Hello,

We run bottling plants and need a driverless counterbalance forklift to take full pallets from the line to block storage and racks. We would order 120 trucks a year.

It carries 3,000 kg in all, with the load centre 500 mm ahead of the fork shanks. The pallets measure 1,200 x 1,000 mm, with openings 100 mm high. It must take two side by side by their 1,200 mm faces, or one alone by either face, and change over by itself. Pallets may stand 80 mm to one side of their mark. Loads are up to 1.75 m tall, and no bottles may fall back onto the truck.

We stack to 4.0 m. With the forks down, the truck passes gates 3.5 m high. It may be 4.2 m long over the forks and weigh 8 t empty. Travel speed is 3.2 m/s with the load low, also on our 3 % ramps, and it works four hours between charges. Our chargers give 80 V and 300 A through two bars on the truck's right side, centred 322 and 446 mm above the floor.

The halls are at 5 to 40 °C, with wet patches, broken glass and people on foot, so the truck must meet ISO 3691-4. Our other attachments hang on ISO 2328 class 3 carriages, 508 mm high, and must fit.

We aim at €115,000 a truck, without charger.

The builder is an ordinary vehicle maker with machining, sheet and plate work, welding, painting and assembly. It has suppliers for castings, forgings, mouldings, extrusions, gears, hydraulics and electronics.

Please tell us what you propose.

Regards,
Head of Intralogistics

**Design reasoning**

## What two pallets do to the front axle

The front of the fork shanks lies 535 mm ahead of the front axle, so the load acts at 1,035 mm: 3,000 x 9.81 x 1.035 = 30.5 kN m. I estimate the truck at 7,000 kg, with its centre 0.67 m behind the axle: 46 kN m. With a wheelbase of 1,720 mm, the rear wheels carry 46 / 1.72 = 27 kN empty and (46 - 30.5) / 1.72 = 9 kN laden.

This decides the drive. At a rolling resistance of 2 %, a 3 % ramp takes 0.05 x 98.1 = 4.9 kN. Driven rear wheels would grip with 0.5 x 9 = 4.5 kN and slip. The front wheels drive.

| Choice | Taken | Alternative | Why it loses |
|---|---|---|---|
| Mast | two stages | one stage | carriage rollers reach 665 mm above the load face, so rails for 4.0 m stand about 4.7 m high and miss the gate |
| | | three stages | also passes the gate, but adds rails, rollers and chains ahead of the axle |
| Steering | close pair on free hubs | both wheels fixed to one axle | scrubbing at 150 mm takes 0.6 x 27 x 0.15 = 2.4 kN m |
| Fork setting | two cylinders, two springs | four cylinders | two more cylinders, with hoses and encoders |
| Ballast | cast shell over steel slabs | solid casting | our foundry pours walls to 60 mm |

## A mast that passes the gate

Two lift cylinders push the inner mast 2,250 mm, and leaf chains double this to 4,500 mm. The load face rises from 65 to 4,565 mm.

Carriage and handler weigh about 900 kg and the inner mast with the rods 585 kg, so the cylinders lift 2 x 3,900 x 9.81 + 5,700 = 82 kN. Two 63 mm plungers hold this at 132 bar and, with friction, lift it at about 141 bar. The relief at 150 bar limits them to 93.5 kN.

A saddle and strap hold each barrel at 2,505 mm. Above it, 2,770 mm of strut stand free at full stroke. A 50 mm rod pinned over that length buckles at 83 kN, twice its load, and cylinder makers ask for about 3.5 times. So each rod is a plunger, 63 mm thick all the way up, which buckles at 209 kN, five times its load. The barrels are bored to 66 mm and measure 76 mm outside, which clears the mast's ties. At the relief their 5 mm wall sees 15 x 66 / (2 x 5) = 99 MPa.

The outermost carriage rollers stand 450 mm apart and carry about 33 kN each. At full lift the mast rollers still overlap by 515 mm between centres. The rails are channels of 200 x 70 x 20 mm. The outer pair is bent most: about 28 kN m from load and handler and 82 kN x 0.175 m from the cylinders make 21 kN m a rail, and 21,000 N m / 296 cm³ = 71 MPa.

The mast pivots on the axle bar. Two 80/40 tilt cylinders pull at a lever of 554 mm and give 65 kN m, against about 37 kN m from load and mast.

## Four forks, one or two pallets

Open, the forks stand 345 and 935 mm from the middle, two under each pallet. Closed, all four measure 660 mm across and enter one pallet by either face. Cylinders move the outer forks by 655 mm, and these push the inner ones shut by 165 mm. Springs open the inner forks with 330 N (2.5 N/mm x 132 mm).

Each fork carries 7.36 kN. At the bolt threads in its shank, 3.84 kN m give about 140 MPa, which suits quenched and tempered 42CrMo4.

Each outer fork hangs on two arms, 400 mm apart. The load pulls one and pushes the other with 7.36 x 0.588 / 0.4 = 10.8 kN, 370 mm outside the frame. The slotted 75 mm bar then sees about 120 MPa.

The whole handler shifts 100 mm each way. Greased bronze and acetal at a friction of 0.15 need about 20 kN, and the 50/25 cylinder pulls 23.5 kN.

## Wheels that drive and wheels that steer

Each 10 kW motor gives 44 N m through 28:1, about 1,150 N m after losses. Two wheels of 300 mm radius push 7.7 kN, against 4.9 kN on the ramp. At 3.2 m/s the ramp takes 15.7 kW of 20. The brakes hold 2 x 80 x 28 / 0.3 = 14.9 kN. A laden front wheel carries about 4.5 t of its 7 t.

The rear pair turns 90° each way. Its free hubs leave only the treads to scrub: 0.6 x 27 x 0.18 / 4 = 0.7 kN m. The servo gives 560 N m, and its 24:72 gears make this about 1,600 N m on taper roller bearings.

## Making 120 a year within the price

At this number, plate cut to outline beats press tools, and only a few castings earn a pattern. The slabs are the cheapest ballast: 0.197 m² x 0.11 m x 7,850 = 170 kg each, eight in all.

| Pieces | Material | Process, and what it asks |
|---|---|---|
| Frame plates | S355, mostly 20 and 25 mm | laser-cut, drilled in jigs, welded |
| Outer mast's ties, top beam | S355, 40 and 50 mm | flame-cut; rollers run on the rails, not on these edges |
| Rails | S355 channel | sawn; the inner pair is pressed straight after welding |
| Counterweight shell | cast iron, 40 mm wall | sand cast with draft and cores |
| Ballast slabs | S235, 110 mm | flame-cut, drilled |
| Steering housing, hubs | ductile iron | sand cast, seats turned |
| Spindle, axle, gears | 42CrMo4 | turned; gears hobbed and hardened |
| Forks | 42CrMo4, 100 x 45 mm | bent hot, drilled, milled, hardened |
| Fork rails and liners | C45; phosphor bronze | sawn, milled; drawn profile |
| Doors, deck, cheeks | S235, 2 mm | laser-cut, folded or rolled |
| Backrests | S235 tube | one bend |
| Slide pads | acetal | laser-cut |

Motors, wheel gearboxes, wheels, cylinders, mast rollers, chains, battery, sensors and controllers are bought.

## Current, oil and signals up the mast

The battery holds 80 V x 460 Ah = 36.8 kWh. Four hours at a mean 7 kW take 28 kWh. Two hoses and two cables cross a four-groove sheave between the chains. Split clamps let them be laid in with their ends on. Energy chains follow the forks.

Two scanners look out of the rear corners and one ahead of the axle. A sensor in each fork tip looks 300 mm ahead where the load hides the way.

## Building it and reaching into it

The frame is welded first, then takes drives, steering, ballast and counterweight. Tank, pump, battery and electrics follow. The inner mast enters the outer one through a notch at the rail heads. The finished mast is set on the axle, and the handler slides on from the side. Post, doors and deck close the truck.

The battery leaves through the right door on another forklift's forks. Oil filler and return filter are reached through a hatch in the deck, in a well that keeps oil off the electrics.

## Check against the brief

| Target | Verdict |
|---|---|
| 3,000 kg at 500 mm | lifting met by calculation: it takes 141 of the relief's 150 bar on estimated weights and friction, which have to be measured and the relief set to suit; the lift rods bear five times their load; other stresses as above; stability to be tested |
| Two pallets or one, 80 mm aside | met: 100 mm of shift |
| Openings 100 mm | met: load face at 65 mm, mast upright |
| Loads of 1.75 m, no falling bottles | height met: backrests reach 1.96 m; missed for loose bottles, which can fall between the posts. A fixed mesh as wide as the truck behind the posts, and a wing of mesh on each outer post, must shut the gaps between and beside them, with the forks open or closed. How the wings pass the inner posts, the arms and the energy chains as the forks close has to be worked out; the weight of mesh and wings belongs in the stability test |
| Lift 4.0 m | met: 4.56 m |
| Gate 3.5 m | met: 3.14 m with the forks down, over the lidar; 3.23 m with the load face at 0.35 m, over the inner mast |
| Length 4.2 m | met: 3.74 m at full back tilt |
| Mass 8 t | met by estimate: 7 t |
| 3.2 m/s, 3 % ramp | met by calculation tail first; forks first with the load face at 0.35 m, clear of the front scanner's view, braking is to be tested; missed forks first below that: 0.3 m/s |
| Four hours | met by calculation with a new battery: 5.3 h run to empty, but 4.2 h once it has aged to 80 % of its capacity; the mean of 7 kW has to be measured, and the battery enlarged if it is higher |
| Charger | met: 80 V, contact plate for 300 A, bars at 322 and 446 mm |
| ISO 2328 class 3 | height met; the lips are square, so the fit of your hooks is to be tested; the upper bar still lacks the centre notch that locates an attachment, and must get it |
| ISO 3691-4, wet halls, broken glass, 5 to 40 °C | to be tested; the scanner fields have to be worked out for braking on wet floor, and the polyurethane treads tried on glass |
| €115,000 | not costed; slabs, cut plate and sprung inner forks serve it |

What these choices cost, and what stays open:

- At full height the estimated stability is only about 5 % of slope. The truck therefore creeps at 0.3 m/s with forks above 0.5 m, and at 0.15 m/s above 2.5 m. On your 3 % ramps only 2 % would be left, so a ramp sensor on the electrics shelf blocks lifting and driving with forks above 0.5 m once the frame leans 2 %. The truck can then only lower them. If a tilt test shows less than the estimate, the ballast must grow within your 8 t.
- A load carried low masks the front scanner, and so does the empty handler with its forks down. Forks first, the truck then also keeps to 0.3 m/s. As people can stand between the tip sensors' beams, it raises the load face to 0.35 m, with a load or without, before it moves forks first, and lowers it only in front of the pallet or at its place. Below the load face hang 100 mm of opening, and I allow 50 mm for the boards under it. The scanner's window reaches up to 142 mm, so 350 - 150 - 142 = 58 mm stay free. The view under your pallets and braking from 3.2 m/s are to be tested at this height. Please tell us whether 0.35 m still counts as a low load for you; if not, the front scanner needs another place.
- The inner mast rises with the forks from the start, so low ceilings limit stacking.
- The inner forks open by spring alone, and the outer forks' arms need regular grease.

We will not release a truck to your halls until the mesh is in, and until mesh, lift rods, ramp sensor and the rule for low forks are tested. The model still lacks the mesh.

design.py (build123d, millimetres) builds the pieces and their assembly, and ends with product, the parts list, where each made piece names the folder of its shop programs. Its other words: bodies: what moves as one, the first standing still; joins: how the copies of a body hold; joints: a tree, each at 0 in the pose drawn; stops: copies that meet at the end of a range; loops: pins that close a linkage; couples: gears, screws, belts and cables; followers: pushed along until they touch; rolls: how it runs on the floor; springs: their two ends; cables: drawn only; order: each copy with the way it comes from, and how far; show: about six seconds of the product at work; along: threaded on before the wire is fixed; carries: the load of its use; yearly: how many are made in a year; spec: the ratings, loads, sizes and flows of such a product; drives: what moves each axis; tools: tool points with their payload. Part 1 of 8:

FILE: design.py
"""Driverless counterbalance forklift with a two-stage mast and a two-pallet handler."""
import functools
from math import acos, asin, atan2, cos, degrees, hypot, pi, radians, sin, sqrt, tan

from build123d import *

# x runs toward the forks, y to the left; the origin lies on the floor under the front axle.

SIDES = (-1, 1)  # right, left
CUT = Mode.SUBTRACT
UP, DOWN, AHEAD, BACK, LEFT, RIGHT = (0, 0, 1), (0, 0, -1), (1, 0, 0), (-1, 0, 0), (0, 1, 0), (0, -1, 0)
PITCH = {3: 0.5, 4: 0.7, 5: 0.8, 6: 1, 8: 1.25, 10: 1.5, 12: 1.75, 16: 2, 20: 2.5, 24: 3}
CLEAR = {3: 3.4, 4: 4.5, 5: 5.5, 6: 6.6, 8: 9, 10: 11, 12: 13.5, 16: 17.5, 20: 22, 24: 26}
TAP_DRILL = {3: 2.5, 4: 3.3, 5: 4.2, 6: 5, 8: 6.8, 10: 8.5, 12: 10.2, 16: 14, 20: 17.5, 24: 21}
HEX_HEAD = {8: (13, 5.3), 10: (16, 6.4), 12: (18, 7.5), 16: (24, 10), 20: (30, 12.5), 24: (36, 15)}  # ISO 4017
CAP_HEAD = {3: 5.5, 4: 7, 5: 8.5, 6: 10, 8: 13, 10: 16, 12: 18, 16: 24}  # ISO 4762
BUTTON_HEAD = {5: (9.5, 2.75), 6: (10.5, 3.3), 8: (14, 4.4)}  # ISO 7380
DOWEL, GREASE_TAP = (12, 40), 10  # ISO 2338 m6 in reamed holes; the thread's depth for a nipple
EDGE_BREAK, SKIN_BREAK = 0.5, 0.2  # chamfers on the cut edges that a hand meets, on plates and forks, and on bent sheets and sawn ends

# Body
HALF_WIDTH, CREASE_Z, LEAN = 650, 795, 14
SKIN, SKIN_FOOT_Z, SKIN_TOP_Z, CREASE_R = 2, 125, 920, 4
DECK_REAR_X, DECK_FRONT_X, DECK_Z, DECK_FALL, DECK_R, DECK_FOOT_Z = -1337, -195, 1046, 2.8, 28, 926
DOOR_OUTLINE = [(-1306, SKIN_FOOT_Z), (-499, SKIN_FOOT_Z), (-499, 715), (-745, SKIN_TOP_Z, 40), (-1300, SKIN_TOP_Z), (-1272, CREASE_Z + 10), (-1272, 480), (-1306, 480)]
HINGE_X, HINGE_D, HINGE_ZS = -492, 14, (230, 620)
LOCK_X, LOCK_Z, LOCK_D, LOCK_FLATS, LOCK_GRIP = -1215, 628, 19, 16, 20
FENDER_PATH = [(-417, SKIN_FOOT_Z), (-407, 480, 80), (-190, 672, 260), (85, 692)]
FENDER_T, FENDER_Y, FENDER_WEB = 4, (440, 690), (-300, 600)
RIB, DOOR_RIB_X, DOOR_RIB_ZS, DECK_RIB_X, DECK_RIB_HALF = (40, 20, 2), (-1250, -545), (230, 540), -900, 480
CHEEK_STOP = (-270, 895)
GRILLE, GRILLE_AT = (177, 204, 24), (-700, 680)  # the air inlet in the left door: cut-out, outside, depth
COWL_T, COWL_X, COWL_WAY = 2, -200, (110, 760, 900, 25)  # the hoses' window: half width, from, to, corner
STAY, STAYS = 20, [(s * y, z) for s in SIDES for y, z in ((380, 540), (570, 950))]

# Frame
PLATE, THICK = 25, 40
FLOOR_Z, SILL_Z = 120, 145
FLOOR_WING = (-1830, 345, 490, 25)  # under the ballast: its end, its inner and outer edge, and the corner cut off for a scanner
REAR_X, FRONT_X, FRAME_HALF = -1345, -485, 610  # the rear faces of the two bulkheads
BAY_X0, NOSE_X = REAR_X + PLATE, FRONT_X + PLATE
DRIVE_PLATE_Y, DRIVE_PLATE_R, DRIVE_PLATE_TOP = 410, 190, 610
WEB_T, WEB_X, NOSE_T, NOSE_Z, NOSE_WAY = 20, -700, 12, 455, (-418, 315)
AXLE_Z, AXLE_D, AXLE_SPIGOT, AXLE_TIE = 300, 70, 60, (30, 50)
TOP_RAIL, TOP_RAIL_Y, DECK_SCREW_XS = (60, 40, 6), 520, (-1260, -900, -545, -400)
LEDGE, LEDGE_Y, SHELF_Z, SHELF_T = (40, 6), 440, 740, 10
SHELF_X, SHELF_SCREW_XS, SHELF_SCREW_Y = (-1205, -495), (-1185, -745, -512), 420
WEIGHT_BOLTS = [(s * y, z) for s in SIDES for y, z in ((575, 255), (555, 860))]
SLAB_BOLTS = [(430, 380), (430, 860)]
REAR_WAYS = [(0, 860, 80), (-95, 860, 40), (95, 860, 40), (-480, 195, 40), (480, 195, 40), (-576, 420, 40), (-576, 340, 40)]  # y, z and size of cable holes
FRONT_WAYS = [(-355, 300, 60), (355, 300, 60), (-255, 925, 80), (255, 925, 80), (150, 652, 60), (260, 652, 60)]

# Counterweight
TAIL_X, TAIL_BOW, TAIL_LEAN, TAIL_CORNER, WEIGHT_HALF, WEIGHT_DRAFT = -1964, 3000, 2, 150, 658, 1
WEIGHT_TOP = [(-1200, 1046), (-1600, 1026), (-2000, 935)]
CHANNEL_HALF, CHANNEL_Z = 350, 1000
SWELL = (760, 470, 400, 3.5)  # the raised middle of the tail: its foot, its half width there and on top, its lean
WEIGHT_SEAM = [(-1312, SILL_Z - 5), (-1312, 486), (-1279, 486), (-1279, CREASE_Z + 8), (-1307, SKIN_TOP_Z + 4), (REAR_X, DECK_Z - 30)]
BULKHEAD_EDGE = [(FRAME_HALF, SILL_Z), (FRAME_HALF, CREASE_Z + 70), (562, DECK_Z - 5)]
LIP_Y = FRAME_HALF + 5
ARCH = [(-400, SILL_Z - 20), (-285, 255, 60), (-250, 450, 110), (0, 505, 400), (250, 450, 110), (285, 255, 60), (400, SILL_Z - 20)]
WEIGHT_WALL, POCKET_WALL, BOSS = 40, 30, (46, 90)  # a shell over steel slabs: the foundry pours walls to 60
SLAB_T, SLABS, SLAB_EYE, WEIGHT_EYES = 110, 4, (385, 945), [(-1660, s * 265) for s in SIDES]  # threads for lifting eyes
SLAB_OUTLINE = [(350, SILL_Z), (440, SILL_Z), (440, 270, 20), (515, 290, 20), (515, 530, 20), (570, 550, 20), (570, 800, 20), (505, 825, 20), (505, 945, 30), (215, 945, 30), (215, 490, 30), (350, 490, 30)]
PANEL_T, PANEL_Z, PANEL_HALF, PANEL_SCREWS = 4, (265, 645), (338, 320), [(y, z) for y in (-298, 298) for z in (420, 610)]
SCOOP = ((290, 915, 730, 690), (170, 870, 800, 775), 24)  # at its rim and its floor: half width, top, lower corners, lowest point; depth
SCANNER_SEAT, SCANNER_TURN, SCANNER_NOTCH = (-1783, 517), 135, (140, 238)  # each rear scanner looks out of its corner, so that it sees along the flank and across the tail
SCANNER_SCREW_Z, SCANNER_SCREW_Y, SCANNER_GUARD = 220, 35, (112, 122, 72, 4)
SCANNER_POST = (110, 240, 12)  # holds the front scanner ahead of the axle, where the tyres leave it 70 degrees to each side
CHARGER_X, CHARGER_Z, CHARGER_WALL_Y = (-1568, -1316), (284, 483), 555
CHARGER_SCREWS = [(x, sum(CHARGER_Z) / 2) for x in (-1510, -1378)]
BUMPER, BUMPER_Z, BUMPER_R, BUMPER_SPACER, BUMPER_SCREW_XS = (25, 2.5), 250, 200, (20, 14), (-1360, -1550, -1735)
BUMPER_Y = WEIGHT_HALF - (BUMPER_Z - BUMPER_SPACER[0] / 2 - SILL_Z) * tan(radians(WEIGHT_DRAFT)) + BUMPER_SPACER[1] + BUMPER[0] / 2
BUMPER_PATH = [(x, s * y) for s in SIDES for x, y in [(-1312, BUMPER_Y), (-1930, BUMPER_Y), (-2076, 150)][::-s]]
SKID_T, SKID_Y, SKID_X, SKID_Z, SKID_BOLTS = 8, 486, (-1695, -1276), 60, [(-1640, 440), (-1400, 440)]  # inboard of the rear scanners, which look along the flanks
CAP_X, CAP_HALF, CAP_Z, CAP_FOOT, CAP_R = (-1690, -1347), 315, 1075, 28, 5
HATCH_X, HATCH_HALF = -1670, 200  # under the cap: the way to the steering motor, encoder and grease nipple
CAP_SCREWS = [(x, s * (CAP_HALF + 18)) for s in SIDES for x in (-1660, -1385)]
CAP_STOP, BEACON_X, LIGHT_BAR = (-1590, 1045), -1640, (590, 28, 30)

# Wheel drives
TYRE_R, TYRE_W, TREAD = 300, 200, 40
MOTOR_X, MOTOR_D, MOTOR_L, MOTOR_PILOT, GEAR_RATIO = -200, 230, 300, 110, 28
MOTOR_BOLTS = [(x, z) for x in (-70, 70) for z in (-125, 125)]
GEARBOX_BOLTS = [(150 * cos(radians(a)), 150 * sin(radians(a))) for a in (-105, -65, -22, 22, 65, 105)]
GEARBOX_DOWEL, DOWEL_OUT = (150, 0), 18  # a diamond pin clocks the gearbox's input to the motor, and leaves the centring to the pilot
DIAMOND_SHANK, DIAMOND_PRESS = 10, 0.02  # its shank is p6 in a reamed H7 hole
SPLINE, SPLINE_PLAY = (6, 21, 25, 5), (0.2, 0.3, 0.2)  # ISO 14, 6 x 21 x 25 with splines 5 wide; the shaft's play at root, crest and flanks takes up the offset between motor and gearbox
HUB_FACE, WHEEL_DISC, WHEEL_BOLT_R, BRAKE_SCREW_R = 110, 16, 100, 78

# Steering
STEER_X, REAR_TYRE_R, REAR_TYRE_W, REAR_TYRE_Y = -1720, 230, 180, 60
BRIDGE_Z, BRIDGE_HALF, BRIDGE_R = 530, 200, 155
GUARD_Z, GUARD_ANGLE, GUARD_SCREWS = 468, 70, (135, 225)
BRIDGE_TOP = BRIDGE_Z + THICK
MODULE, GEAR_TEETH, PINION_TEETH, BACKLASH = 4, 72, 24, 0.15
PINION_X = MODULE * (GEAR_TEETH + PINION_TEETH) / 2
GEAR_Z, GEAR_W, GEAR_BORE, GEAR_KEY = 470, 45, 100, (28, 16, 40, 10)  # key DIN 6885: width, height, length, depth in the shaft
PINION_Z, PINION_W, PINION_BORE, PINION_KEY = 468, 50, 40, (12, 8, 70, 5)
PINION_HUB, PINION_KEY_Z, PINION_SINK, PINION_WASHER = (64, 84), 48, (52, 10), (50, 8)  # heights from the pinion's underside; an end screw draws it against the shaft's collar
PINION_PLAY = 0.03  # the gearmotor's shaft is h7, and the pinion's H7 bore slides onto it and its key
GEAR_NIPPLE = (102, 102)  # greases the teeth through the bridge
BEARINGS = {  # ISO 355: bore, outside, widths in all, of cone and of cup, their corners; rollers: size, number, two angles, apex and distance from it
    30216: (80, 140, 28.25, 26, 22, 2.5, 2, 14.1, 21, 15.996, 14.195, -202.961, 224.28), 30214: (70, 125, 26.25, 24, 21, 2, 1.5, 12.9, 20, 15.996, 14.144, -179.922, 199.5),
    30212: (60, 110, 23.75, 22, 19, 2, 1.5, 11.8, 19, 14.931, 13.126, -170.172, 187.151), 30210: (50, 90, 21.75, 20, 17, 1.5, 1.5, 9.4, 20, 15.996, 14.12, -127.99, 143.474)}
LOWER_CONE_Z, UPPER_CUP_Z = 540, 700
LOWER_CUP_Z, UPPER_CONE_Z = LOWER_CONE_Z + BEARINGS[30216][2], UPPER_CUP_Z + BEARINGS[30214][2]
HOUSING_Z, HOUSING_TOP, HOUSING_PILOT, HOUSING_FLANGE, HOUSING_BOLT_R, LID_SCREW_R, LID_T = 522, 750, 170, 25, 101, 71, 6
SPINDLE_FOOT_Z, SPINDLE_THREAD = 170, (65, 2, 729, 745)
SPINDLE_PROFILE = [(0, SPINDLE_FOOT_Z), (53, SPINDLE_FOOT_Z), (55, SPINDLE_FOOT_Z + 2), (55, GEAR_Z), (50.04, GEAR_Z), (50.04, 514), (49, 515), (45, 515), (45, LOWER_CONE_Z),
                   (40.008, LOWER_CONE_Z), (40.008, 568), (38, 570), (38, 690), (35.005, 693), (35.005, 724), (34, 725), (31, 725), (31, 729), (32.5, 729), (32.5, 743.5), (31, 745), (0, 745)]
HOUSING_PROFILE = [(71, HOUSING_Z), (84, HOUSING_Z), (84.97, HOUSING_Z + 1), (84.97, BRIDGE_TOP), (119, BRIDGE_TOP), (119, BRIDGE_TOP + HOUSING_FLANGE), (80, BRIDGE_TOP + HOUSING_FLANGE), (80, HOUSING_TOP),
                   (63.5, HOUSING_TOP), (62.475, HOUSING_TOP - 1), (62.475, UPPER_CUP_Z), (56, UPPER_CUP_Z), (63, LOWER_CUP_Z), (69.975, LOWER_CUP_Z), (69.975, HOUSING_Z + 1)]  # seats P7; the shoulders clear the cages, and leave each cup's back to a drift
INNER_CONE_Y, OUTER_CUP_Y, REAR_AXLE_D, AXLE_COLLAR = 78, 178, 74, (84, 45, 58)  # the collar's diameter and its two faces
INNER_CUP_Y, OUTER_CONE_Y = INNER_CONE_Y + BEARINGS[30212][2], OUTER_CUP_Y + BEARINGS[30210][2]
AXLE_THREAD = (45, 1.5, 201.5, 214)
REAR_AXLE_END = [(35, AXLE_COLLAR[2]), (35, INNER_CONE_Y - 1), (34, INNER_CONE_Y), (30.005, INNER_CONE_Y), (30.005, 101), (28, 103), (28, 172), (25.005, 175), (25.005, 197.5), (24, 198.5), (21.3, 198.5), (21.3, 201.5), (22.5, 201.5), (22.5, 212.8), (21.3, 214), (0, 214)]
REAR_AXLE_SEAT = [(REAR_AXLE_D / 2 + 0.04, 6 - AXLE_COLLAR[2]), (REAR_AXLE_D / 2 + 0.04, AXLE_COLLAR[1]), *[(AXLE_COLLAR[0] / 2, y) for y in AXLE_COLLAR[1:]]]  # the seals' tracks pass the bore untouched
REAR_AXLE_PROFILE = [(r, -z) for r, z in REAR_AXLE_END[::-1]] + REAR_AXLE_SEAT + REAR_AXLE_END
HUB_Y, HUB_END, HUB_FLANGE, HUB_BOLT_R, REAR_DISC = 62, 224, (130, 150), 82.5, 12
HUB_PROFILE = [(56, HUB_Y), (67.5, HUB_Y), (67.5, HUB_FLANGE[0]), (100, HUB_FLANGE[0]), (100, HUB_FLANGE[1]), (62.45, HUB_FLANGE[1]), (62.45, HUB_END - 1), (61.45, HUB_END),
               (46, HUB_END), (44.975, HUB_END - 1), (44.975, OUTER_CUP_Y), (40, OUTER_CUP_Y), (50, INNER_CUP_Y), (54.975, INNER_CUP_Y), (54.975, HUB_Y + 1)]  # seats P7
SERVO_PILOT, SERVO_SCREW, SERVO_FLANGE, SERVO_SHAFT = 130, 165 / 2 / sqrt(2), (142, 12), 91  # planetary gearbox of frame size 142
ENCODER_SCREW, MAGNET_TAP, NIPPLE_Z, NIPPLE_WAY = 36, 15, 680, (sqrt(0.5), sqrt(0.5), 0)

# Bay
BATTERY_X, BATTERY_HALF, BATTERY_H, BATTERY_POCKET = (-1220, -730), 560, 510, (120, 55, 110)  # fork pockets: width, height, and distance from the middle
BATTERY_FEET = [(x, y) for x in (-1180, -770) for y in (-582, 582)]
BATTERY_DOWELS, BATTERY_SOCKETS = [(sum(BATTERY_X) / 2, y) for y in (-582, 582)], (-1170, -1030, 415, 495)  # the sockets are behind the right door
TANK_X, TANK_L, TANK_W, TANK_H, TANK_T, TANK_LID = -605, 190, 640, 470, 3, 6
TANK_FEET = [(x, y) for y in (-345, 345) for x in (-60, 60)]
TANK_PORTS, PORT_SCREW, SPOUT_Z = {"suction": 150, "return": 260}, 42, 652
TANK_BOTTOM, FILLER, DRAIN_BOSS, DRAIN_THREAD = 5, (-67, 260), (44, 12), (16, 1.5)  # the filler rises into the well; the drain lies in a hole of the floor
PORT_SCREWS = [(x, y + s * PORT_SCREW) for x, y in [*[(0, y) for y in TANK_PORTS.values()], FILLER] for s in SIDES]
WELL, WELL_AT, WELL_FOOT_Z = (140, 3), (-637, 292), 730  # a tube from a hatch in the deck down through the shelf: the way to filler and filter, which keeps oil off the electrics
OIL_HATCH, OIL_HATCH_SCREWS, CLINCH_HOLE = (200, 160), [(s * 87, 0) for s in SIDES], 8.7
PUMP_Y, PUMP_Z, PUMP_BOLTS = -140, 620, [(y, z) for y in (-60, 60) for z in (-135, 135)]
VALVE_Z, VALVE_T, VALVE_BOLTS = 860, 70, [(y, 0) for y in (-135, 135)]
PUMP_FACE, VALVE_FACE = NOSE_X + 187, NOSE_X + VALVE_T
SPOUT_D, SUCTION_D, SUCTION_X, HOSE_CLIP_W = 32, 44, (TANK_X + 33, NOSE_X + 35), 12  # the suction hose slides back along the pump's long spout to come off the tank's
PIPE, PIPE_Y, PIPE_Z, PIPE_R, PIPE_GRIP = (18, 2), 96, 838, 54, 16  # the pressure pipe, EN 10305-4, ends in cutting-ring fittings ISO 8434-1 L18
UNION_PORT, UNION_L, ELBOW, ELBOW_SCREWS = (22, 1.5, 14), 34, (40, 36, 48), [(x * 20 / sqrt(2), y * 20 / sqrt(2)) for x in SIDES for y in SIDES]  # the flange elbow's side, height and reach
PIPE_PATH = [(PUMP_FACE + ELBOW[1] / 2, 0, PUMP_Z + ELBOW[2] - PIPE_GRIP), (PUMP_FACE + ELBOW[1] / 2, 0, PIPE_Z), (VALVE_FACE + UNION_L - PIPE_GRIP, 0, PIPE_Z)]
MODULES = {  # length, width, height, and places on the shelf
    "Traction inverter": (232, 165, 102, [(-625, -328), (-625, 132)]), "Pump inverter": (232, 275, 102, [(-625, -98)]),
    "Steering drive": (150, 110, 60, [(-880, -335)]), "Converter": (170, 110, 70, [(-880, -190)]),
    "Main contactor": (130, 90, 110, [(-880, -50)]), "Main fuse": (150, 70, 70, [(-1095, 150)]), "Branch fuses": (110, 60, 45, [(-880, 50)]), "Inverter fuses": (190, 100, 55, [(-880, 150)]),
    "Navigation computer": (190, 160, 80, [(-1095, -310)]), "Safety controller": (150, 110, 100, [(-1095, -130)]), "Vehicle controller": (170, 120, 45, [(-1095, 30)]),
    "Ramp sensor": (80, 50, 30, [(-1155, 270)])}
FANS, FAN_WAY, FAN_SCREW, FAN_H, FAN_GUARD_T = [(-70, 720), (70, 720)], 112, 52.5, 38, 2  # on the rear bulkhead: they draw air along the shelf, and blow it out of the wheel arch
BOARD, BOARD_AT, BOARD_HOLES, STANDOFF = (140, 90, 1.6), (-880, 260), [(x, y) for x in (-64, 64) for y in (-39, 39)], 10
BOARD_PLUGS = {"supply": (-62, 14), "bus": (-62, -16), "valves": (62, 0)}

# Sensor post
POST_X, POST, POST_SEAT_Z, POST_SEAT, POST_BOLT = -1318, (120, 5), 955, 200, 80
POST_PLATE = 12
POST_Z, POST_TOP = POST_SEAT_Z + PLATE + POST_PLATE, 2156
HEAD_Z = POST_TOP + 2 * POST_PLATE
HEAD_X, HEAD_HALF, HEAD_SCREWS = (-72, 125), 82, [(x, y) for x in (-45, 45) for y in (-71, 71)]
POST_GUSSET, POST_GUSSET_Y = (55, 65, 6), 49
PROFILE, PROFILE_L, PROFILE_SCREW, TIP_T = 80, 770, 30, 5
TIP_Z = HEAD_Z + PROFILE_L
TIP_PATH = [(62, TIP_T / 2), (-128, TIP_T / 2), (-78, TIP_T / 2 - 50 * sqrt(3))]
LIDAR_PATH = [(52, 1.5 * TIP_T), (8, 1.5 * TIP_T), (-24, 66), (-116, 66)]
LIDAR_X, LAMP_Z, SPOT_Z, REAR_CAMERA_Z, LOW_CAMERA_Z, DEVICE_SCREW = -72, 2058, 2128, 2058, 1955, 28
CONSOLE_AT, CONSOLE, CONSOLE_L, CONSOLE_SLOPE, CONSOLE_FOOT, CONSOLE_ROOF = (-322, 290), (120, 180, 4), 360, 5, 6, 12
ISOLATOR_AT, ISOLATOR_PLATE, CONSOLE_BRACKET = (-735, 90, 1000), 6, (-250, 962, 12)
ISOLATOR_SCREWS = [(ISOLATOR_AT[1] + y, ISOLATOR_AT[2] - 35) for y in (-55, 55)]
ISOLATOR_COLLAR, BOOT_HOLE = (64, 35), 84
ANTENNA_X = 20
CONSOLE_SCREWS = [(x, y) for x in (-45, 45) for y in (-112, 112)]
SCREEN, SCREEN_Z, SCREEN_SCREW = (96, 190, 12), 175, 82

# Mast; sizes as if it stood upright
MAST_TILT, RAISED, STROKE = 2, 435, 2250
RAIL = (200, 70, 20)  # rolled mast channel with one wall thickness
OUTER_X, OUTER_Y, INNER_X, INNER_Y = 165, 390, 140, 315  # middle and back of each channel
MAST_FOOT, OUTER_TOP, INNER_TOP, NOTCH_Z = 130, 3080, 3025, 2700
TIE_ZS, TIE_REAR, TIE_HALF, TIE_FRONT, TIE_GAP_X = (2125, 2605), -160, 440, 170, -65
ANCHOR_TIE_T, BEAM_T = 50, 50
ANCHOR_TIE_TOP = TIE_ZS[1] + ANCHOR_TIE_T
TOP_TIE = (-180, 450, 240, 50)  # rear, half width, front, thickness
MAST_EYES = [(100, s * 420) for s in SIDES]  # threads for eye bolts M20, by which the mast is slung
HEAD_WINDOW = (108, 148, 2815, 2930, 15)  # through gusset and rail: the top roller and its track are greased here
FOOT_TIE_Z, SADDLE_Y, SADDLE_BOLT, SHELL_D = 400, 360, 52, 78
INNER_TIE, INNER_TIE_ZS = (580, 120), (655, 2045)
LIP = (20, 40, 640)  # two lips make each inner rail an I, between whose flanges the top roller runs: the saw takes no rolled I
LIP_BEVEL = 8  # a K-weld through the whole lip, made in a fixture with gauge blocks between the two tracks; the rail is then pressed straight to 1 mm
LIFT_X, LIFT_Y, LIFT_D, LIFT_BORE, LIFT_ROD, LIFT_TOP, LIFT_BANDS = -10, 345, 76, 66, 63, 2950, (1245, 2125)
CLAMP_Z, CLAMP_H, CLAMP_R, CLAMP_BACK, STRAP_T = 2505, 50, LIFT_D / 2 + 0.2, 75, 3  # a saddle and a strap hold each barrel all round, near the middle of the extended strut
CLAMP_HALF, CLAMP_PLATE_T, CLAMP_LUG, CLAMP_BOLT_X, STRAP_SCREW_X, CLAMP_SCREW_Z = CLAMP_R + STRAP_T, 10, (35, 20), 55, -58, 14  # from the barrel's axis
ROLLER_D, ROLLER_W, STUB_D, STUB_STEP, SHIM = 159, 40, 60, 13.5, 2  # the shim sets the side play after welding
STUB_PILOT, STUB_END, HUB_W, WEB_GAP = 18, 43, 35.5, 55  # the pilot stands in a drilled hole, and is plug-welded; from a stub's seat to the web opposite
TOP_ROLLER_Z, FOOT_ROLLER_Z = 2985, 220
STUB_PROFILE = [(0, -10), (STUB_PILOT / 2 - 1, -10), (STUB_PILOT / 2 - 0.05, -9), (STUB_PILOT / 2 - 0.05, 0), (40, 0), (40, STUB_STEP - SHIM), (30.01, STUB_STEP - SHIM), (30.01, STUB_END - 1), (29, STUB_END), (0, STUB_END)]
SIDE_PAD_PROFILE = [(0, STUB_END), (29, STUB_END), (30.04, STUB_END + 1), (30.04, STUB_STEP + HUB_W), (45, STUB_STEP + HUB_W), (45, WEB_GAP - 1.3), (44, WEB_GAP - 0.3), (0, WEB_GAP - 0.3)]
SHEAVE_X, SHEAVE_Z, SHEAVE_R, SHEAVE_PIN, CHAIN_Y, HOSE_YS = 50, 2920, 80, 40, 150, (-60, -20, 20, 60)
SHEAVE_LUG, SHEAVE_LUG_YS = 20, (-200, -120, 100, 180)
SHEAVE_PIN_Y, SHEAVE_PIN_GROOVE = (70, 209), (35, 8.5)  # each pin carries a chain sheave and one end of the hose sheave; set screws stand in its grooves
SHEAVE_PIN_R, SHEAVE_PIN_GROOVES = SHEAVE_PIN / 2 - 0.05, [[y + (SHEAVE_LUG + k * SHEAVE_PIN_GROOVE[1]) / 2 for k in SIDES] for y in SHEAVE_LUG_YS[2:]]
SHEAVE_PIN_PROFILE = [(r, y - k * lead) for k, y in zip(SIDES, SHEAVE_PIN_Y) for r, lead in [(SHEAVE_PIN_R, 1), (SHEAVE_PIN / 2 - 1, 0), (0, 0)][::k]]
CHAIN_REAR, CHAIN_FRONT, CHAIN_T = SHEAVE_X - SHEAVE_R, SHEAVE_X + SHEAVE_R, 18
HOSE_CLAMP, HOSE_CLAMP_SCREW, CLAMP_COVER_T, HOSE_D, MAST_CABLE_D, SWITCH_LEAD = (15, 196, 20), 40, 4, 14, 10, (5, 86)  # one half's depth, length and height; the lead's size and place
SWITCH_X, SWITCH_SCREW, SWITCH_HEAD_Z, SWITCH_ROLLER = -95, 29, 90, (20, 135)  # the slack-chain switches; the roller's size and height
TILT_BASE, TILT_EYE, TILT_Y, TILT_PIN, TILT_NOSE, CLEVIS_W = (-400, 690), (-120, 900), OUTER_Y + PLATE / 2, 35, 42, 66
TILT_PIN_PROFILE = [(0, -6), (21.5, -6), (22.5, -5), (22.5, 0), (17.47, 0), (17.47, 66.3), (16.5, 66.3), (16.5, 67.9), (17.47, 67.9), (17.47, 72), (16.5, 73), (0, 73)]  # groove DIN 471
TILT_BORE, TILT_BUSH, SHEAVE_BORE = TILT_PIN + 0.1, (39, 20), SHEAVE_PIN + 0.2
FOOT_UNITS = {"Height encoder": (70, 146, 112, -215), "Lowering valve": (60, 130, 70, 0), "Tilt sensor": (50, 80, 30, 210)}
FOOT_UNIT_X, GAUGE_PORT, GAUGE_PORT_Z = -32, (14, 1.5, 11), 32  # port ISO 6149: thread, pitch, length

# Carriage and handler, at the height drawn
CARRIAGE_X, CARRIAGE_T, CARRIAGE_HALF, CARRIAGE_Z, CARRIAGE_H, CARRIAGE_LIP = 320, 45, 530, 1000, 508, (22, 16)  # ISO 2328 class 3; square lips
CARRIAGE_TOP, CARRIAGE_BAR, UPRIGHT_W = CARRIAGE_Z + CARRIAGE_H, 120, 70
CARRIAGE_SIDE_Y, CARRIAGE_ROLLER_ZS, ANCHOR_BAR_Z, ANCHOR_BAR_W, YOKE_X = 215, (1070, 1295, 1520), 1100, 90, 260
HOSE_BRACKET = (25, 85, 20)  # half widths of stem and head, thickness
CARRIAGE_SIDE_TOP = CARRIAGE_ROLLER_ZS[2] + 60  # when the lift cylinders bottom, the top rollers are 35 under the top beam, and the sides 55
FRAME_X, FRAME_HALF_W, FRAME_Z = 375, 565, (960, 1690)
FRAME_FACE = FRAME_X + PLATE
HOOK, HOOK_Y, HOOK_SCREW_YS, HOOK_SINK = (55, 150, 40), 350, (-50, 0, 50), (20, 13)  # the lower hooks
HOOK_Z, LIP_X = CARRIAGE_Z - 0.5 - HOOK[2] / 2, CARRIAGE_X + CARRIAGE_T - CARRIAGE_LIP[0]
HOOK_LIP = LIP_X - (FRAME_X - HOOK[0]) - 0.8
TOP_HOOK, TOP_HOOK_Y, BEARING, BEARING_SCREW = (55, 250, 35), 305, (30, 19, 5), 90  # each upper hook runs on a greased bronze angle
BEARING_X, BEARING_HOLE_X = LIP_X - 0.5 - BEARING[2], LIP_X + CARRIAGE_LIP[0] / 2
PAD, PAD_Y, PAD_ZS, PAD_SCREW, PAD_WEAR = (160, 50, 10), 350, (1062, 1470), 55, 2
ARM_ZS = {-1: (1020, 1420), 1: (1130, 1530)}
ARM, ARM_X, ARM_NIPPLE, NIPPLE_SINK = (900, 75, 75), 409.5, -300, (24, 11)  # the nipple is sunk in the front, under the inner fork's way
T_NECK, T_HEAD, LINER, T_PLAY = 28, (46, 18), 3, 0.15  # each arm's T-slot runs on a greased bronze liner round the head of a steel rail
T_RAIL_L, T_RAIL_H, T_RAIL_SINK = 2 * FRAME_HALF_W, 45, (26, 14)  # the screws' heads stand in the liner and key it
T_RAIL_SCREW_YS = (-535, -485, -330, -110, 110, 330, 485, 535)
ARM_PAD, ARM_BOLTS = (100, 136, 20), [(y, z) for y in (-28, 28) for z in (-53, 53)]
FORK_X, FORK_Z, FORK_TOP, FORK_W, SHANK, BLADE_L = 490, 890, 1700, 100, 45, 1100  # a bar of 100 x 45, bent hot
HEEL_R, FORK_TAPER, FORK_TIP = 45, (450, 12), (100, 25)  # the heel's middle line; the taper's length and the tip's thickness; the tip's lead-in, long and a side
FORK_GROOVE, GROOVE_END_ZS = 10, {-1: 1330, 1: 1200}  # along one side, on the neutral line: it takes the tip sensor, and the leads under a bead of polyurethane
TIP_SENSOR, TIP_SENSOR_BACK, TIP_SENSOR_SCREWS = (44, 8), 128, [(-10, 0), (10, 0)]  # length and side; from the tip
OUTER_FORK_Y, INNER_FORK_Y, CLOSED_WIDTH, SHIFT = 935, 345, 660, 100  # closed, the four forks enter one pallet by its face of 1000
OUTER_TRAVEL = OUTER_FORK_Y - (CLOSED_WIDTH - FORK_W) // 2
INNER_TRAVEL = INNER_FORK_Y - (CLOSED_WIDTH - 3 * FORK_W) // 2
SPREAD_X, SPREAD_ZS, SPREAD_BASE_Y = 445, {-1: 1310, 1: 1240}, 535
SPREAD_BORE, SPREAD_ROD, SPREAD_FEED, SPREAD_SOCKET, SPREAD_STUB = 50, 36, 290, 385, 42  # both ports look back through the frame's windows, out of the arms' way
SHIFT_X, SHIFT_Z, SHIFT_YS, EYE_W = 330, 1600, (10, -480), 30
SHIFT_PIN, SHIFT_NECK, CLEVIS_LUG, CLEVIS_GAP = 25, 26, (45, 28, 12), EYE_W + 1  # a lug's half width, nose radius and thickness
CLEVIS_H = CLEVIS_GAP + 2 * CLEVIS_LUG[2]
SHIFT_PIN_PROFILE = [(0, -5), (16.5, -5), (17.5, -4), (17.5, 0), (12.506, 0), (12.506, CLEVIS_H + 0.5), (11.95, CLEVIS_H + 0.5), (11.95, CLEVIS_H + 1.8), (12.506, CLEVIS_H + 1.8), (12.506, CLEVIS_H + 5), (11.5, CLEVIS_H + 6), (0, CLEVIS_H + 6)]  # k6 in the lugs and in the eye's bearing; groove DIN 471
GUIDE_X, GUIDE_Z, GUIDE_D, LUG_SCREW, EYE_SCREW, BUSH_D = 440, 1635, 50, 40, 30, 55
EYE_BACK, EYE_TOP = 35, FRAME_Z[1] - GUIDE_Z  # an inner fork's eye, cut from square bar as wide as the fork
THRUST_Z, THRUST_BLOCK, THRUST_POST_H, THRUST_BOLT, THRUST_SCREW = (ARM_ZS[-1][0] + ARM_ZS[1][0]) / 2, (56, 8), 30, 16, 39  # an inner fork's lower hook
THRUST_POST_L = FORK_X - FRAME_FACE - THRUST_BLOCK[1]
CAMERA_ZS, CAMERA_X, CAMERA_SCREW_X, PALLET_CAMERA_T = (1100, 1160), (-22, 9), -13, 40  # back and front, from the shank's middle: the lens stays 11 behind the load
CAMERA_END, CAMERA_LEAD_Y = 10, 14  # its ends beyond the screws; its lead's place on the top, out from the fork's side
CAMERA_TOP = CAMERA_ZS[1] + CAMERA_END
SEAT_SENSOR_Z, SEAT_SENSOR, SEAT_SENSOR_SCREWS = 1076, (16, 12), [(-17, 0), (-10, 0)]  # height and thickness
CAMERA_GUARD_T, CAMERA_GUARD_W, CAMERA_GUARD_SCREWS = 4, 43, [(x, z) for z in (1015, 1288) for x in (CAMERA_SCREW_X, -CAMERA_SCREW_X)]
CAMERA_GUARD_PATH = [(z, out + CAMERA_GUARD_T / 2) for z, out in ((1003, 0), (1044, 0), (1044, 48), (1218, 48), (1266, 0), (1300, 0))]
CARRIER, CARRIER_END, CARRIER_H, CARRIER_SCREWS = (16, 30), (20, 28, 5), 14, [(-7, 0), (7, 0)]  # energy chains: side and radius; an end's width, reach and floor; the leads' height
CARRIER_YS, ARM_CARRIER, ARM_LANE = (15, 264), -222, FRAME_FACE + CARRIER_H + 2 * CARRIER[1] - ARM_X  # their fixed ends on the frame's face and top, and the moving end on an arm
LOOM_D, LEAD_D, CLIP_T, CLIP_SCREW, ARM_CLIPS, FRAME_CLIPS = 10, 4, 1.5, 6, (-60, 130, 310), (500, 1620, 1330)  # P-clips along an arm, on the frame's top and down its edge
SPRING = (5.5, 70, 14, 415)  # wire, outside, active coils, free length; shot-peened, it works between 330 and 740 N
SPRING_L = INNER_FORK_Y - FORK_W / 2 - PLATE / 2
SLEEVE, SLEEVE_L = (60.3, 5), FRAME_HALF_W - PLATE - INNER_FORK_Y - FORK_W / 2
BACKREST, BACKREST_STRAIGHT, BACKREST_BEND, BACKREST_END = (50, 50, 3), 990, (7, 600), 130
BACKREST_Y, BACKREST_FOOT, BACKREST_SCREW_ZS = 20, (43, 96, 2), (25, 75)  # outward from the middle of the fork


# ---------------------------------------------------------------- Features

def deck_z(x):
    return DECK_Z - (x - DECK_REAR_X) * tan(radians(DECK_FALL))


def flank_y(z):
    return HALF_WIDTH - max(0, z - CREASE_Z) * tan(radians(LEAN))


def circle(r, count, start=0):
    return [(r * cos(a), r * sin(a)) for a in (radians(start + 360 * k / count) for k in range(count))]


def mirrored(half):
    """An outline from its half, which is given for positive first coordinates."""
    return half + [(-p[0], *p[1:]) for p in half[::-1]]


def across(half):
    """The same, mirrored in the second coordinate."""
    return half + [(p[0], -p[1], *p[2:]) for p in half[::-1]]


def outline(points):
    """A sketch through corners (u, v) or (u, v, radius)."""
    if sum(a[0] * b[1] - a[1] * b[0] for a, b in zip(points, points[1:] + points[:1])) < 0:
        points = points[::-1]
    with BuildSketch() as sketch:
        Polygon(*[p[:2] for p in points], align=None)
        for p in points:
            if len(p) > 2:
                fillet(sketch.vertices().sort_by_distance((*p[:2], 0))[0], p[2])
    return sketch.sketch


def oblong(u0, u1, v0, v1, r=0):
    return [(u, v, r) if r else (u, v) for u, v in ((u0, v0), (u1, v0), (u1, v1), (u0, v1))]


def lug(centre, r, corners):
    """A sketch with a round nose, whose flanks run to the first and the last of the corners (anticlockwise)."""
    def touch(p, hand):
        a = atan2(p[1] - centre[1], p[0] - centre[0]) + hand * acos(r / hypot(p[0] - centre[0], p[1] - centre[1]))
        return centre[0] + r * cos(a), centre[1] + r * sin(a)
    with BuildSketch() as sketch:
        add(outline([touch(corners[0], -1), *corners, touch(corners[-1], 1), centre]))
        with Locations(centre):
            Circle(r)
    return sketch.sketch


def strip(path, t, r):
    """The corners of a bent strip's section round its middle line; a third number is that bend's inner radius."""
    flanks = ([], [])
    for k, p in enumerate(path):
        ways = [atan2(b[1] - a[1], b[0] - a[0]) for a, b in zip(path[max(k - 1, 0):], path[max(k - 1, 0) + 1:k + 2])]
        turn = (ways[-1] - ways[0] + pi) % (2 * pi) - pi
        for flank, s in zip(flanks, (1, -1)):
            a, reach = ways[0] + turn / 2 + s * pi / 2, t / 2 / cos(turn / 2)
            corner = (p[0] + reach * cos(a), p[1] + reach * sin(a))
            flank.append((*corner, (p[2] if len(p) > 2 else r) + t * (turn * s < 0)) if turn else corner)
    return flanks[0] + flanks[1][::-1]


def slab(shape, w0, w1, mode=Mode.ADD, plane=Plane.XY):
    """Extrudes corners or a sketch from w0 to w1 along the plane's normal."""
    sketch = outline(shape) if isinstance(shape, list) else shape
    extrude(plane.offset(w0) * sketch, w1 - w0, dir=plane.z_dir, mode=mode)


def block(x0, x1, y0, y1, z0, z1, r=0, mode=Mode.ADD):
    slab(oblong(x0, x1, y0, y1, r), z0, z1, mode)


def rod(d, at, way, length, mode=Mode.ADD):
    with Locations(Plane(at, z_dir=way)):
        Cylinder(d / 2, length, align=(Align.CENTER, Align.CENTER, Align.MIN), mode=mode)


def disc(d, z0, z1, spots=((0, 0),), mode=Mode.ADD):
    with Locations(*[(*p, (z0 + z1) / 2) for p in spots]):
        Cylinder(d / 2, z1 - z0, mode=mode)


def holes(d, z0, z1, spots=((0, 0),)):
    disc(d, z0, z1, spots, CUT)


def spin(profile, mode=Mode.ADD, plane=Plane.XY):
    """Revolves corners (radius, height) about the plane's normal."""
    revolve(plane * (Plane.XZ * outline(profile)), Axis(plane.origin, plane.z_dir), mode=mode)


def tapped(size, at, way, depth):
    """A blind thread, with its tap drill three pitches deeper."""
    core, deep = TAP_DRILL[size] / 2, depth + 3 * PITCH[size]
    spin([(0, -0.5), (size / 2, -0.5), (size / 2, depth), (core, depth), (core, deep), (0, deep + core / tan(radians(59)))], CUT, Plane(at, z_dir=way))


def grease_way(at, way, length):
    """The thread for a nipple, whose tap drill runs through."""
    rod(8, at, way, GREASE_TAP, CUT)
    rod(TAP_DRILL[8], at, way, length, CUT)


def countersunk(size, at, way, length, sunk=0):
    """A through hole for a screw ISO 10642, whose head lies flush or sunk."""
    head, shank = 1.12 * size + sunk, CLEAR[size] / 2
    spin([(0, 0), (head, 0), (shank, head - shank), (shank, length), (0, length)], CUT, Plane(at, z_dir=way))


def break_edges(faces, size=EDGE_BREAK, how=chamfer):
    """Chamfers or rounds the rim and the windows of the sides that these faces form."""
    edges = [edge for face in faces for edge in face.edges()]
    how([edge for edge in edges if edges.count(edge) == 1 and not edge.is_closed], size)


def break_sheet_edges(part, t, size, how=chamfer):
    """The same on both sides of a bent sheet; a size of 0 leaves it as it is cut."""
    if size:
        break_edges([face for face in part.faces() if not any(0.99 < edge.length / t < 1.1 for edge in face.edges())], size, how)


def splines(play=(0, 0, 0)):
    """The section of the traction motor's shaft end, or without play of the bore that it slides into."""
    count, (root, crest, width) = SPLINE[0], [size - less for size, less in zip(SPLINE[1:], play)]
    with BuildSketch() as sketch:
        with PolarLocations(root / 2, count):
            Rectangle(root / 2, width)
        Circle(root / 2)
        Circle(crest / 2, mode=Mode.INTERSECT)
    return sketch.sketch


def on(at, way=UP, x_way=None):
    return Plane(at, x_dir=x_way, z_dir=way).location


def lengthwise(y, t=0):
    """The place of a plate drawn in x and z, with its middle at y."""
    return on((0, y + t / 2, 0), RIGHT, AHEAD)


def crosswise(x, y=0, z=0):
    """The place of a plate drawn in y and z, with its rear face at x."""
    return on((x, y, z), AHEAD, LEFT)


def outward(s, x, y, z):
    """A place on side s whose z points away from the middle of the truck."""
    return on((x, s * y, z), (0, s, 0), AHEAD)


SIDE_VIEW = Plane((0, 0, 0), x_dir=AHEAD, z_dir=RIGHT)
MAST = Pos(0, 0, AXLE_Z) * Rot(0, -MAST_TILT, 0) * Pos(0, 0, -AXLE_Z)
INNER = MAST * Pos(0, 0, RAISED)
STEER = Pos(STEER_X, 0, 0)
TAIL = Pos(TAIL_X, 0, SILL_Z) * Rot(0, TAIL_LEAN, 0) * Pos(0, 0, -SILL_Z)


def spot(place, x=0, y=0, z=0):
    return tuple(round(v, 3) for v in (place * Pos(x, y, z)).position)


def heading(place, way):
    return tuple(round(b - a, 6) for a, b in zip(place.position, (place * Pos(*way)).position))


def on_deck(x, y, lift=0):
    return Pos(x, y, deck_z(x)) * Rot(0, DECK_FALL, 0) * Pos(0, 0, lift)


def on_tail(y, z, depth=0):
    """A place on the bowed tail whose z points out of it."""
    a = asin(y / TAIL_BOW)
    return TAIL * on((TAIL_BOW - (TAIL_BOW - depth) * cos(a), (TAIL_BOW - depth) * sin(a), z), (-cos(a), sin(a), 0), UP)


def on_flank(s, x, z):
    return on((x, s * flank_y(z), z), (0, s * cos(radians(LEAN)), sin(radians(LEAN))), AHEAD)


TILT_PIN_AT = spot(MAST, TILT_EYE[0], 0, TILT_EYE[1])[::2]
TILT_L = hypot(TILT_PIN_AT[0] - TILT_BASE[0], TILT_PIN_AT[1] - TILT_BASE[1])
TILT_WAY = ((TILT_PIN_AT[0] - TILT_BASE[0]) / TILT_L, 0, (TILT_PIN_AT[1] - TILT_BASE[1]) / TILT_L)


def module_screws(length, width):
    """Large units have four screws, small ones two."""
    if length > 200:
        return [(x * (length / 2 - 9), y * (width / 2 - 15)) for x in SIDES for y in SIDES]
    return [(s * (length / 2 - 9), s * (width / 2 - 12)) for s in SIDES]


SHELF_SCREWS = [(x, s * SHELF_SCREW_Y) for s in SIDES for x in SHELF_SCREW_XS]
MODULE_SCREWS = [(x + u, y + v) for length, width, _, places in MODULES.values() for x, y in places for u, v in module_screws(length, width)]
FAN_SCREWS = [(x + s * FAN_SCREW, y + s * FAN_SCREW) for x, y in FANS for s in SIDES]
BOARD_SCREWS = [(BOARD_AT[0] + x, BOARD_AT[1] + y) for x, y in BOARD_HOLES]
POST_BOLTS = [(x * POST_BOLT, y * POST_BOLT) for x in SIDES for y in SIDES]
PROFILE_SCREWS = [(x * PROFILE_SCREW, y * PROFILE_SCREW) for x in SIDES for y in SIDES]
SERVO_SCREWS = [(PINION_X + x * SERVO_SCREW, y * SERVO_SCREW) for x in SIDES for y in SIDES]
FOOT_UNIT_SCREWS = [(FOOT_UNIT_X, y + s * (width / 2 - 9)) for _, width, _, y in FOOT_UNITS.values() for s in SIDES]
BAR_LUG_YS = (PLATE / 2 - FRAME_HALF_W, 0, FRAME_HALF_W - PLATE / 2)
EYE_YS = [s * (FORK_W - PLATE) / 2 for s in SIDES]


# ---------------------------------------------------------------- Frame

def make_floor():
    end, inner, outer, corner = FLOOR_WING
    with BuildPart() as part:  # two wings carry the ballast and the counterweight
        slab(across([(REAR_X, inner), (end, inner, 20), (end, outer - corner), (end + corner, outer), (REAR_X - 75, outer, 20), (REAR_X - 75, FRAME_HALF, 20), (NOSE_X, FRAME_HALF)]), 0, PLATE)
        holes(12, 0, PLATE, BATTERY_FEET + [(x, s * y) for s in SIDES for x, y in SKID_BOLTS])
        holes(DOWEL[0], 0, PLATE, BATTERY_DOWELS)
        holes(10, 0, PLATE, [(TANK_X + x, y) for x, y in TANK_FEET])
        holes(DRAIN_BOSS[0] + 6, 0, PLATE, [(TANK_X, 0)])
        chamfer([rim for rim in part.edges().group_by(Axis.Z)[0] if rim.is_closed and rim.radius < PLATE / 2], EDGE_BREAK)
        break_edges(part.faces().filter_by(Plane.XY))
    return part.part


def make_rear_bulkhead():
    top = DECK_Z - 5
    with BuildPart() as part:
        slab(mirrored([*BULKHEAD_EDGE[:2], (*BULKHEAD_EDGE[2], 20), (270, top), (270, CHANNEL_Z, 15), (POST_SEAT / 2 + 1, CHANNEL_Z), (POST_SEAT / 2 + 1, POST_SEAT_Z)]), 0, PLATE)
        holes(CLEAR[20], 0, PLATE, WEIGHT_BOLTS + [(s * y, z) for s in SIDES for y, z in SLAB_BOLTS])
        for y, z, d in REAR_WAYS:
            holes(d, 0, PLATE, [(y, z)])
        holes(FAN_WAY, 0, PLATE, FANS)
        for y, z in FAN_SCREWS:
            tapped(4, (y, z, PLATE), DOWN, 12)
        break_edges(part.faces().filter_by(Plane.XY))
    return part.part


def make_front_bulkhead():
    top = round(deck_z(NOSE_X)) - 3
    with BuildPart() as part:
        edge = HALF_WIDTH - SKIN
        slab(mirrored([(edge, SILL_Z), (edge, CREASE_Z - 10), (round(flank_y(top)) - 8, top, 30)]), 0, PLATE)
        for y, z, d in FRONT_WAYS:
            holes(d, 0, PLATE, [(y, z)])
        holes(12, 0, PLATE, [(PUMP_Y + y, PUMP_Z + z) for y, z in PUMP_BOLTS])
        holes(8, 0, PLATE, [(y, VALVE_Z + z) for y, z in VALVE_BOLTS] + ISOLATOR_SCREWS)
        break_edges(part.faces().filter_by(Plane.XY))
    return part.part


def make_drive_plate():
    with BuildPart() as part:
        slab([(NOSE_X, FLOOR_Z), (0, AXLE_Z - DRIVE_PLATE_R), (0, AXLE_Z + DRIVE_PLATE_R), (COWL_X - 5, AXLE_Z + DRIVE_PLATE_R, 15), (COWL_X - 5, DRIVE_PLATE_TOP), (NOSE_X, DRIVE_PLATE_TOP)], 0, PLATE)
        disc(2 * DRIVE_PLATE_R, 0, PLATE, [(0, AXLE_Z)])
        holes(AXLE_SPIGOT, 0, PLATE, [(0, AXLE_Z)])
        holes(MOTOR_PILOT, 0, PLATE, [(MOTOR_X, AXLE_Z)])
        holes(CLEAR[16], 0, PLATE, [(x, AXLE_Z + z) for x, z in GEARBOX_BOLTS])
        holes(12, 0, PLATE, [(MOTOR_X + x, AXLE_Z + z) for x, z in MOTOR_BOLTS])
        holes(DIAMOND_SHANK, 0, PLATE, [(GEARBOX_DOWEL[0], AXLE_Z + GEARBOX_DOWEL[1])])
        break_edges(part.faces().filter_by(Plane.XY))
    return part.part


def make_side_web():
    drop = (SKIN + TOP_RAIL[1]) / cos(radians(DECK_FALL))
    with BuildPart() as part:
        slab([(WEB_X, SILL_Z), (FRONT_X, SILL_Z), (FRONT_X, deck_z(FRONT_X) - drop), (WEB_X, deck_z(WEB_X) - drop)], 0, WEB_T)
    return part.part


def make_drive_gusset():
    """Backs the front bulkhead in line with a drive plate."""
    top = DRIVE_PLATE_TOP + 40
    with BuildPart() as part:
        slab([(WEB_X, SILL_Z), (FRONT_X, SILL_Z), (FRONT_X, top), (FRONT_X - 30, top), (WEB_X, SILL_Z + 30)], 0, WEB_T)
    return part.part

def make_nose_plate():
    with BuildPart() as part:
        block(NOSE_X, COWL_X - 15, -DRIVE_PLATE_Y, DRIVE_PLATE_Y, 0, NOSE_T)
        holes(30, 0, NOSE_T, [NOSE_WAY])
    return part.part


def make_axle_tie():
    """With the axle bar, it takes the moment of the overhung wheels."""
    with BuildPart() as part:
        block(-AXLE_TIE[0] / 2, AXLE_TIE[0] / 2, -DRIVE_PLATE_Y, DRIVE_PLATE_Y, 0, AXLE_TIE[1])
    return part.part


def make_scanner_post():
    width, top, t = SCANNER_POST
    with BuildPart() as part:
        slab(mirrored([(width / 2, FLOOR_Z + AXLE_TIE[1]), (width / 2, top, 10)]), 0, t)
        holes(6, 0, t, [(s * SCANNER_SCREW_Y, SCANNER_SCREW_Z) for s in SIDES])
    return part.part


AXLE_BAR_END = [(AXLE_D / 2, SADDLE_Y - 6), (AXLE_D / 2 - 0.1, SADDLE_Y - 5), (AXLE_D / 2 - 0.1, DRIVE_PLATE_Y), (AXLE_SPIGOT / 2 + 0.04, DRIVE_PLATE_Y), (AXLE_SPIGOT / 2 + 0.04, DRIVE_PLATE_Y + 12), (AXLE_SPIGOT / 2 - 1, DRIVE_PLATE_Y + 13), (0, DRIVE_PLATE_Y + 13)]
AXLE_BAR_PROFILE = [(r, -z) for r, z in AXLE_BAR_END[::-1]] + AXLE_BAR_END


def make_axle_bar():
    with BuildPart() as part:
        spin(AXLE_BAR_PROFILE)
    return part.part


def make_tilt_bracket():
    with BuildPart() as part:
        slab(lug((0, 0), TILT_NOSE, [(NOSE_X - TILT_BASE[0], 65), (NOSE_X - TILT_BASE[0], -70)]), 0, PLATE)
        holes(TILT_BUSH[0], 0, PLATE)
    return part.part


def on_bridge_nose(angle):
    way = (cos(radians(angle)), sin(radians(angle)), 0)
    return on((BRIDGE_R * way[0], BRIDGE_R * way[1], THICK / 2), way, UP)


def make_steering_bridge():
    root = REAR_X - STEER_X
    with BuildPart() as part:
        slab(lug((0, 0), BRIDGE_R, [(110, -BRIDGE_HALF), (root, -BRIDGE_HALF), (root, BRIDGE_HALF), (110, BRIDGE_HALF)]), 0, THICK)
        holes(HOUSING_PILOT, 0, THICK)
        holes(SERVO_PILOT, 0, THICK, [(PINION_X, 0)])
        holes(16, 0, THICK, circle(HOUSING_BOLT_R, 8, 22.5))
        holes(10, 0, THICK, SERVO_SCREWS)
        grease_way((*GEAR_NIPPLE, THICK), DOWN, THICK)
        for seat in map(on_bridge_nose, GUARD_SCREWS):
            tapped(6, spot(seat), heading(seat, DOWN), 13)
    return part.part


def make_gear_guard():
    """Covers the steering gear's teeth toward the wheel arch; it is open below."""
    reach = 2 * BRIDGE_R
    with BuildPart() as part:
        disc(2 * (BRIDGE_R + SKIN), GUARD_Z - BRIDGE_Z, THICK - 4)
        holes(2 * BRIDGE_R, GUARD_Z - BRIDGE_Z, THICK)
        slab([(0, 0), (-reach, -reach * tan(radians(GUARD_ANGLE))), (-reach, reach * tan(radians(GUARD_ANGLE)))], GUARD_Z - BRIDGE_Z, THICK, Mode.INTERSECT)
        for seat in map(on_bridge_nose, GUARD_SCREWS):
            rod(CLEAR[6], spot(seat, z=-1), heading(seat, UP), SKIN + 2, CUT)
    return part.part


def make_bridge_gusset():
    with BuildPart() as part:
        slab([(0, 0), (0, 320), (-30, 320), (-260, 25), (-260, 0)], 0, PLATE)
    return part.part


TOP_RAIL_L = (FRONT_X - BAY_X0) / cos(radians(DECK_FALL))
TOP_RAIL_AT = on_deck((BAY_X0 + FRONT_X) / 2 + (SKIN + TOP_RAIL[1] / 2) * sin(radians(DECK_FALL)), 0, -SKIN - TOP_RAIL[1] / 2)


def make_top_rail():
    w, h, wall = TOP_RAIL
    slant = h / 2 * tan(radians(DECK_FALL))
    with BuildPart() as part:
        slab([(-TOP_RAIL_L / 2 + slant, -h / 2), (TOP_RAIL_L / 2 + slant, -h / 2), (TOP_RAIL_L / 2 - slant, h / 2), (-TOP_RAIL_L / 2 - slant, h / 2)], -w / 2, w / 2, plane=SIDE_VIEW)
        block(-TOP_RAIL_L, TOP_RAIL_L, wall - w / 2, w / 2 - wall, wall - h / 2, h / 2 - wall, mode=CUT)
        holes(6, 0, h, [(spot(TOP_RAIL_AT.inverse() * on_deck(x, 0))[0], 0) for x in DECK_SCREW_XS[:3]])
    return part.part


DECK_TAB = ((NOSE_X - DECK_SCREW_XS[3] + (SKIN + TOP_RAIL[1] / 2) * sin(radians(DECK_FALL))) / cos(radians(DECK_FALL)), 25)  # its ends, from its screw


def make_deck_tab():
    """Carries the top rail on past the front bulkhead, to the screw in the deck's front corner."""
    (w, h, wall), (root, tip) = TOP_RAIL, DECK_TAB
    slant = h / 2 * tan(radians(DECK_FALL))
    with BuildPart() as part:
        slab([(root + slant, -h / 2), (tip, -h / 2), (tip, h / 2), (root - slant, h / 2)], -w / 2, w / 2, plane=SIDE_VIEW)
        block(2 * root, tip, wall - w / 2, w / 2 - wall, wall - h / 2, h / 2 - wall, mode=CUT)
        holes(6, 0, h)
    return part.part


def make_shelf_ledge(s):
    leg, wall = LEDGE
    with BuildPart() as part:
        slab([(0, 0), (-s * leg, 0), (-s * leg, -wall), (-s * wall, -wall), (-s * wall, -leg), (0, -leg)], BAY_X0, FRONT_X, plane=Plane.YZ)
        holes(6, -wall, 0, [(x, s * (SHELF_SCREW_Y - LEDGE_Y)) for x in SHELF_SCREW_XS])
    return part.part


def make_right_ledge():
    return make_shelf_ledge(-1)


def make_left_ledge():
    return make_shelf_ledge(1)
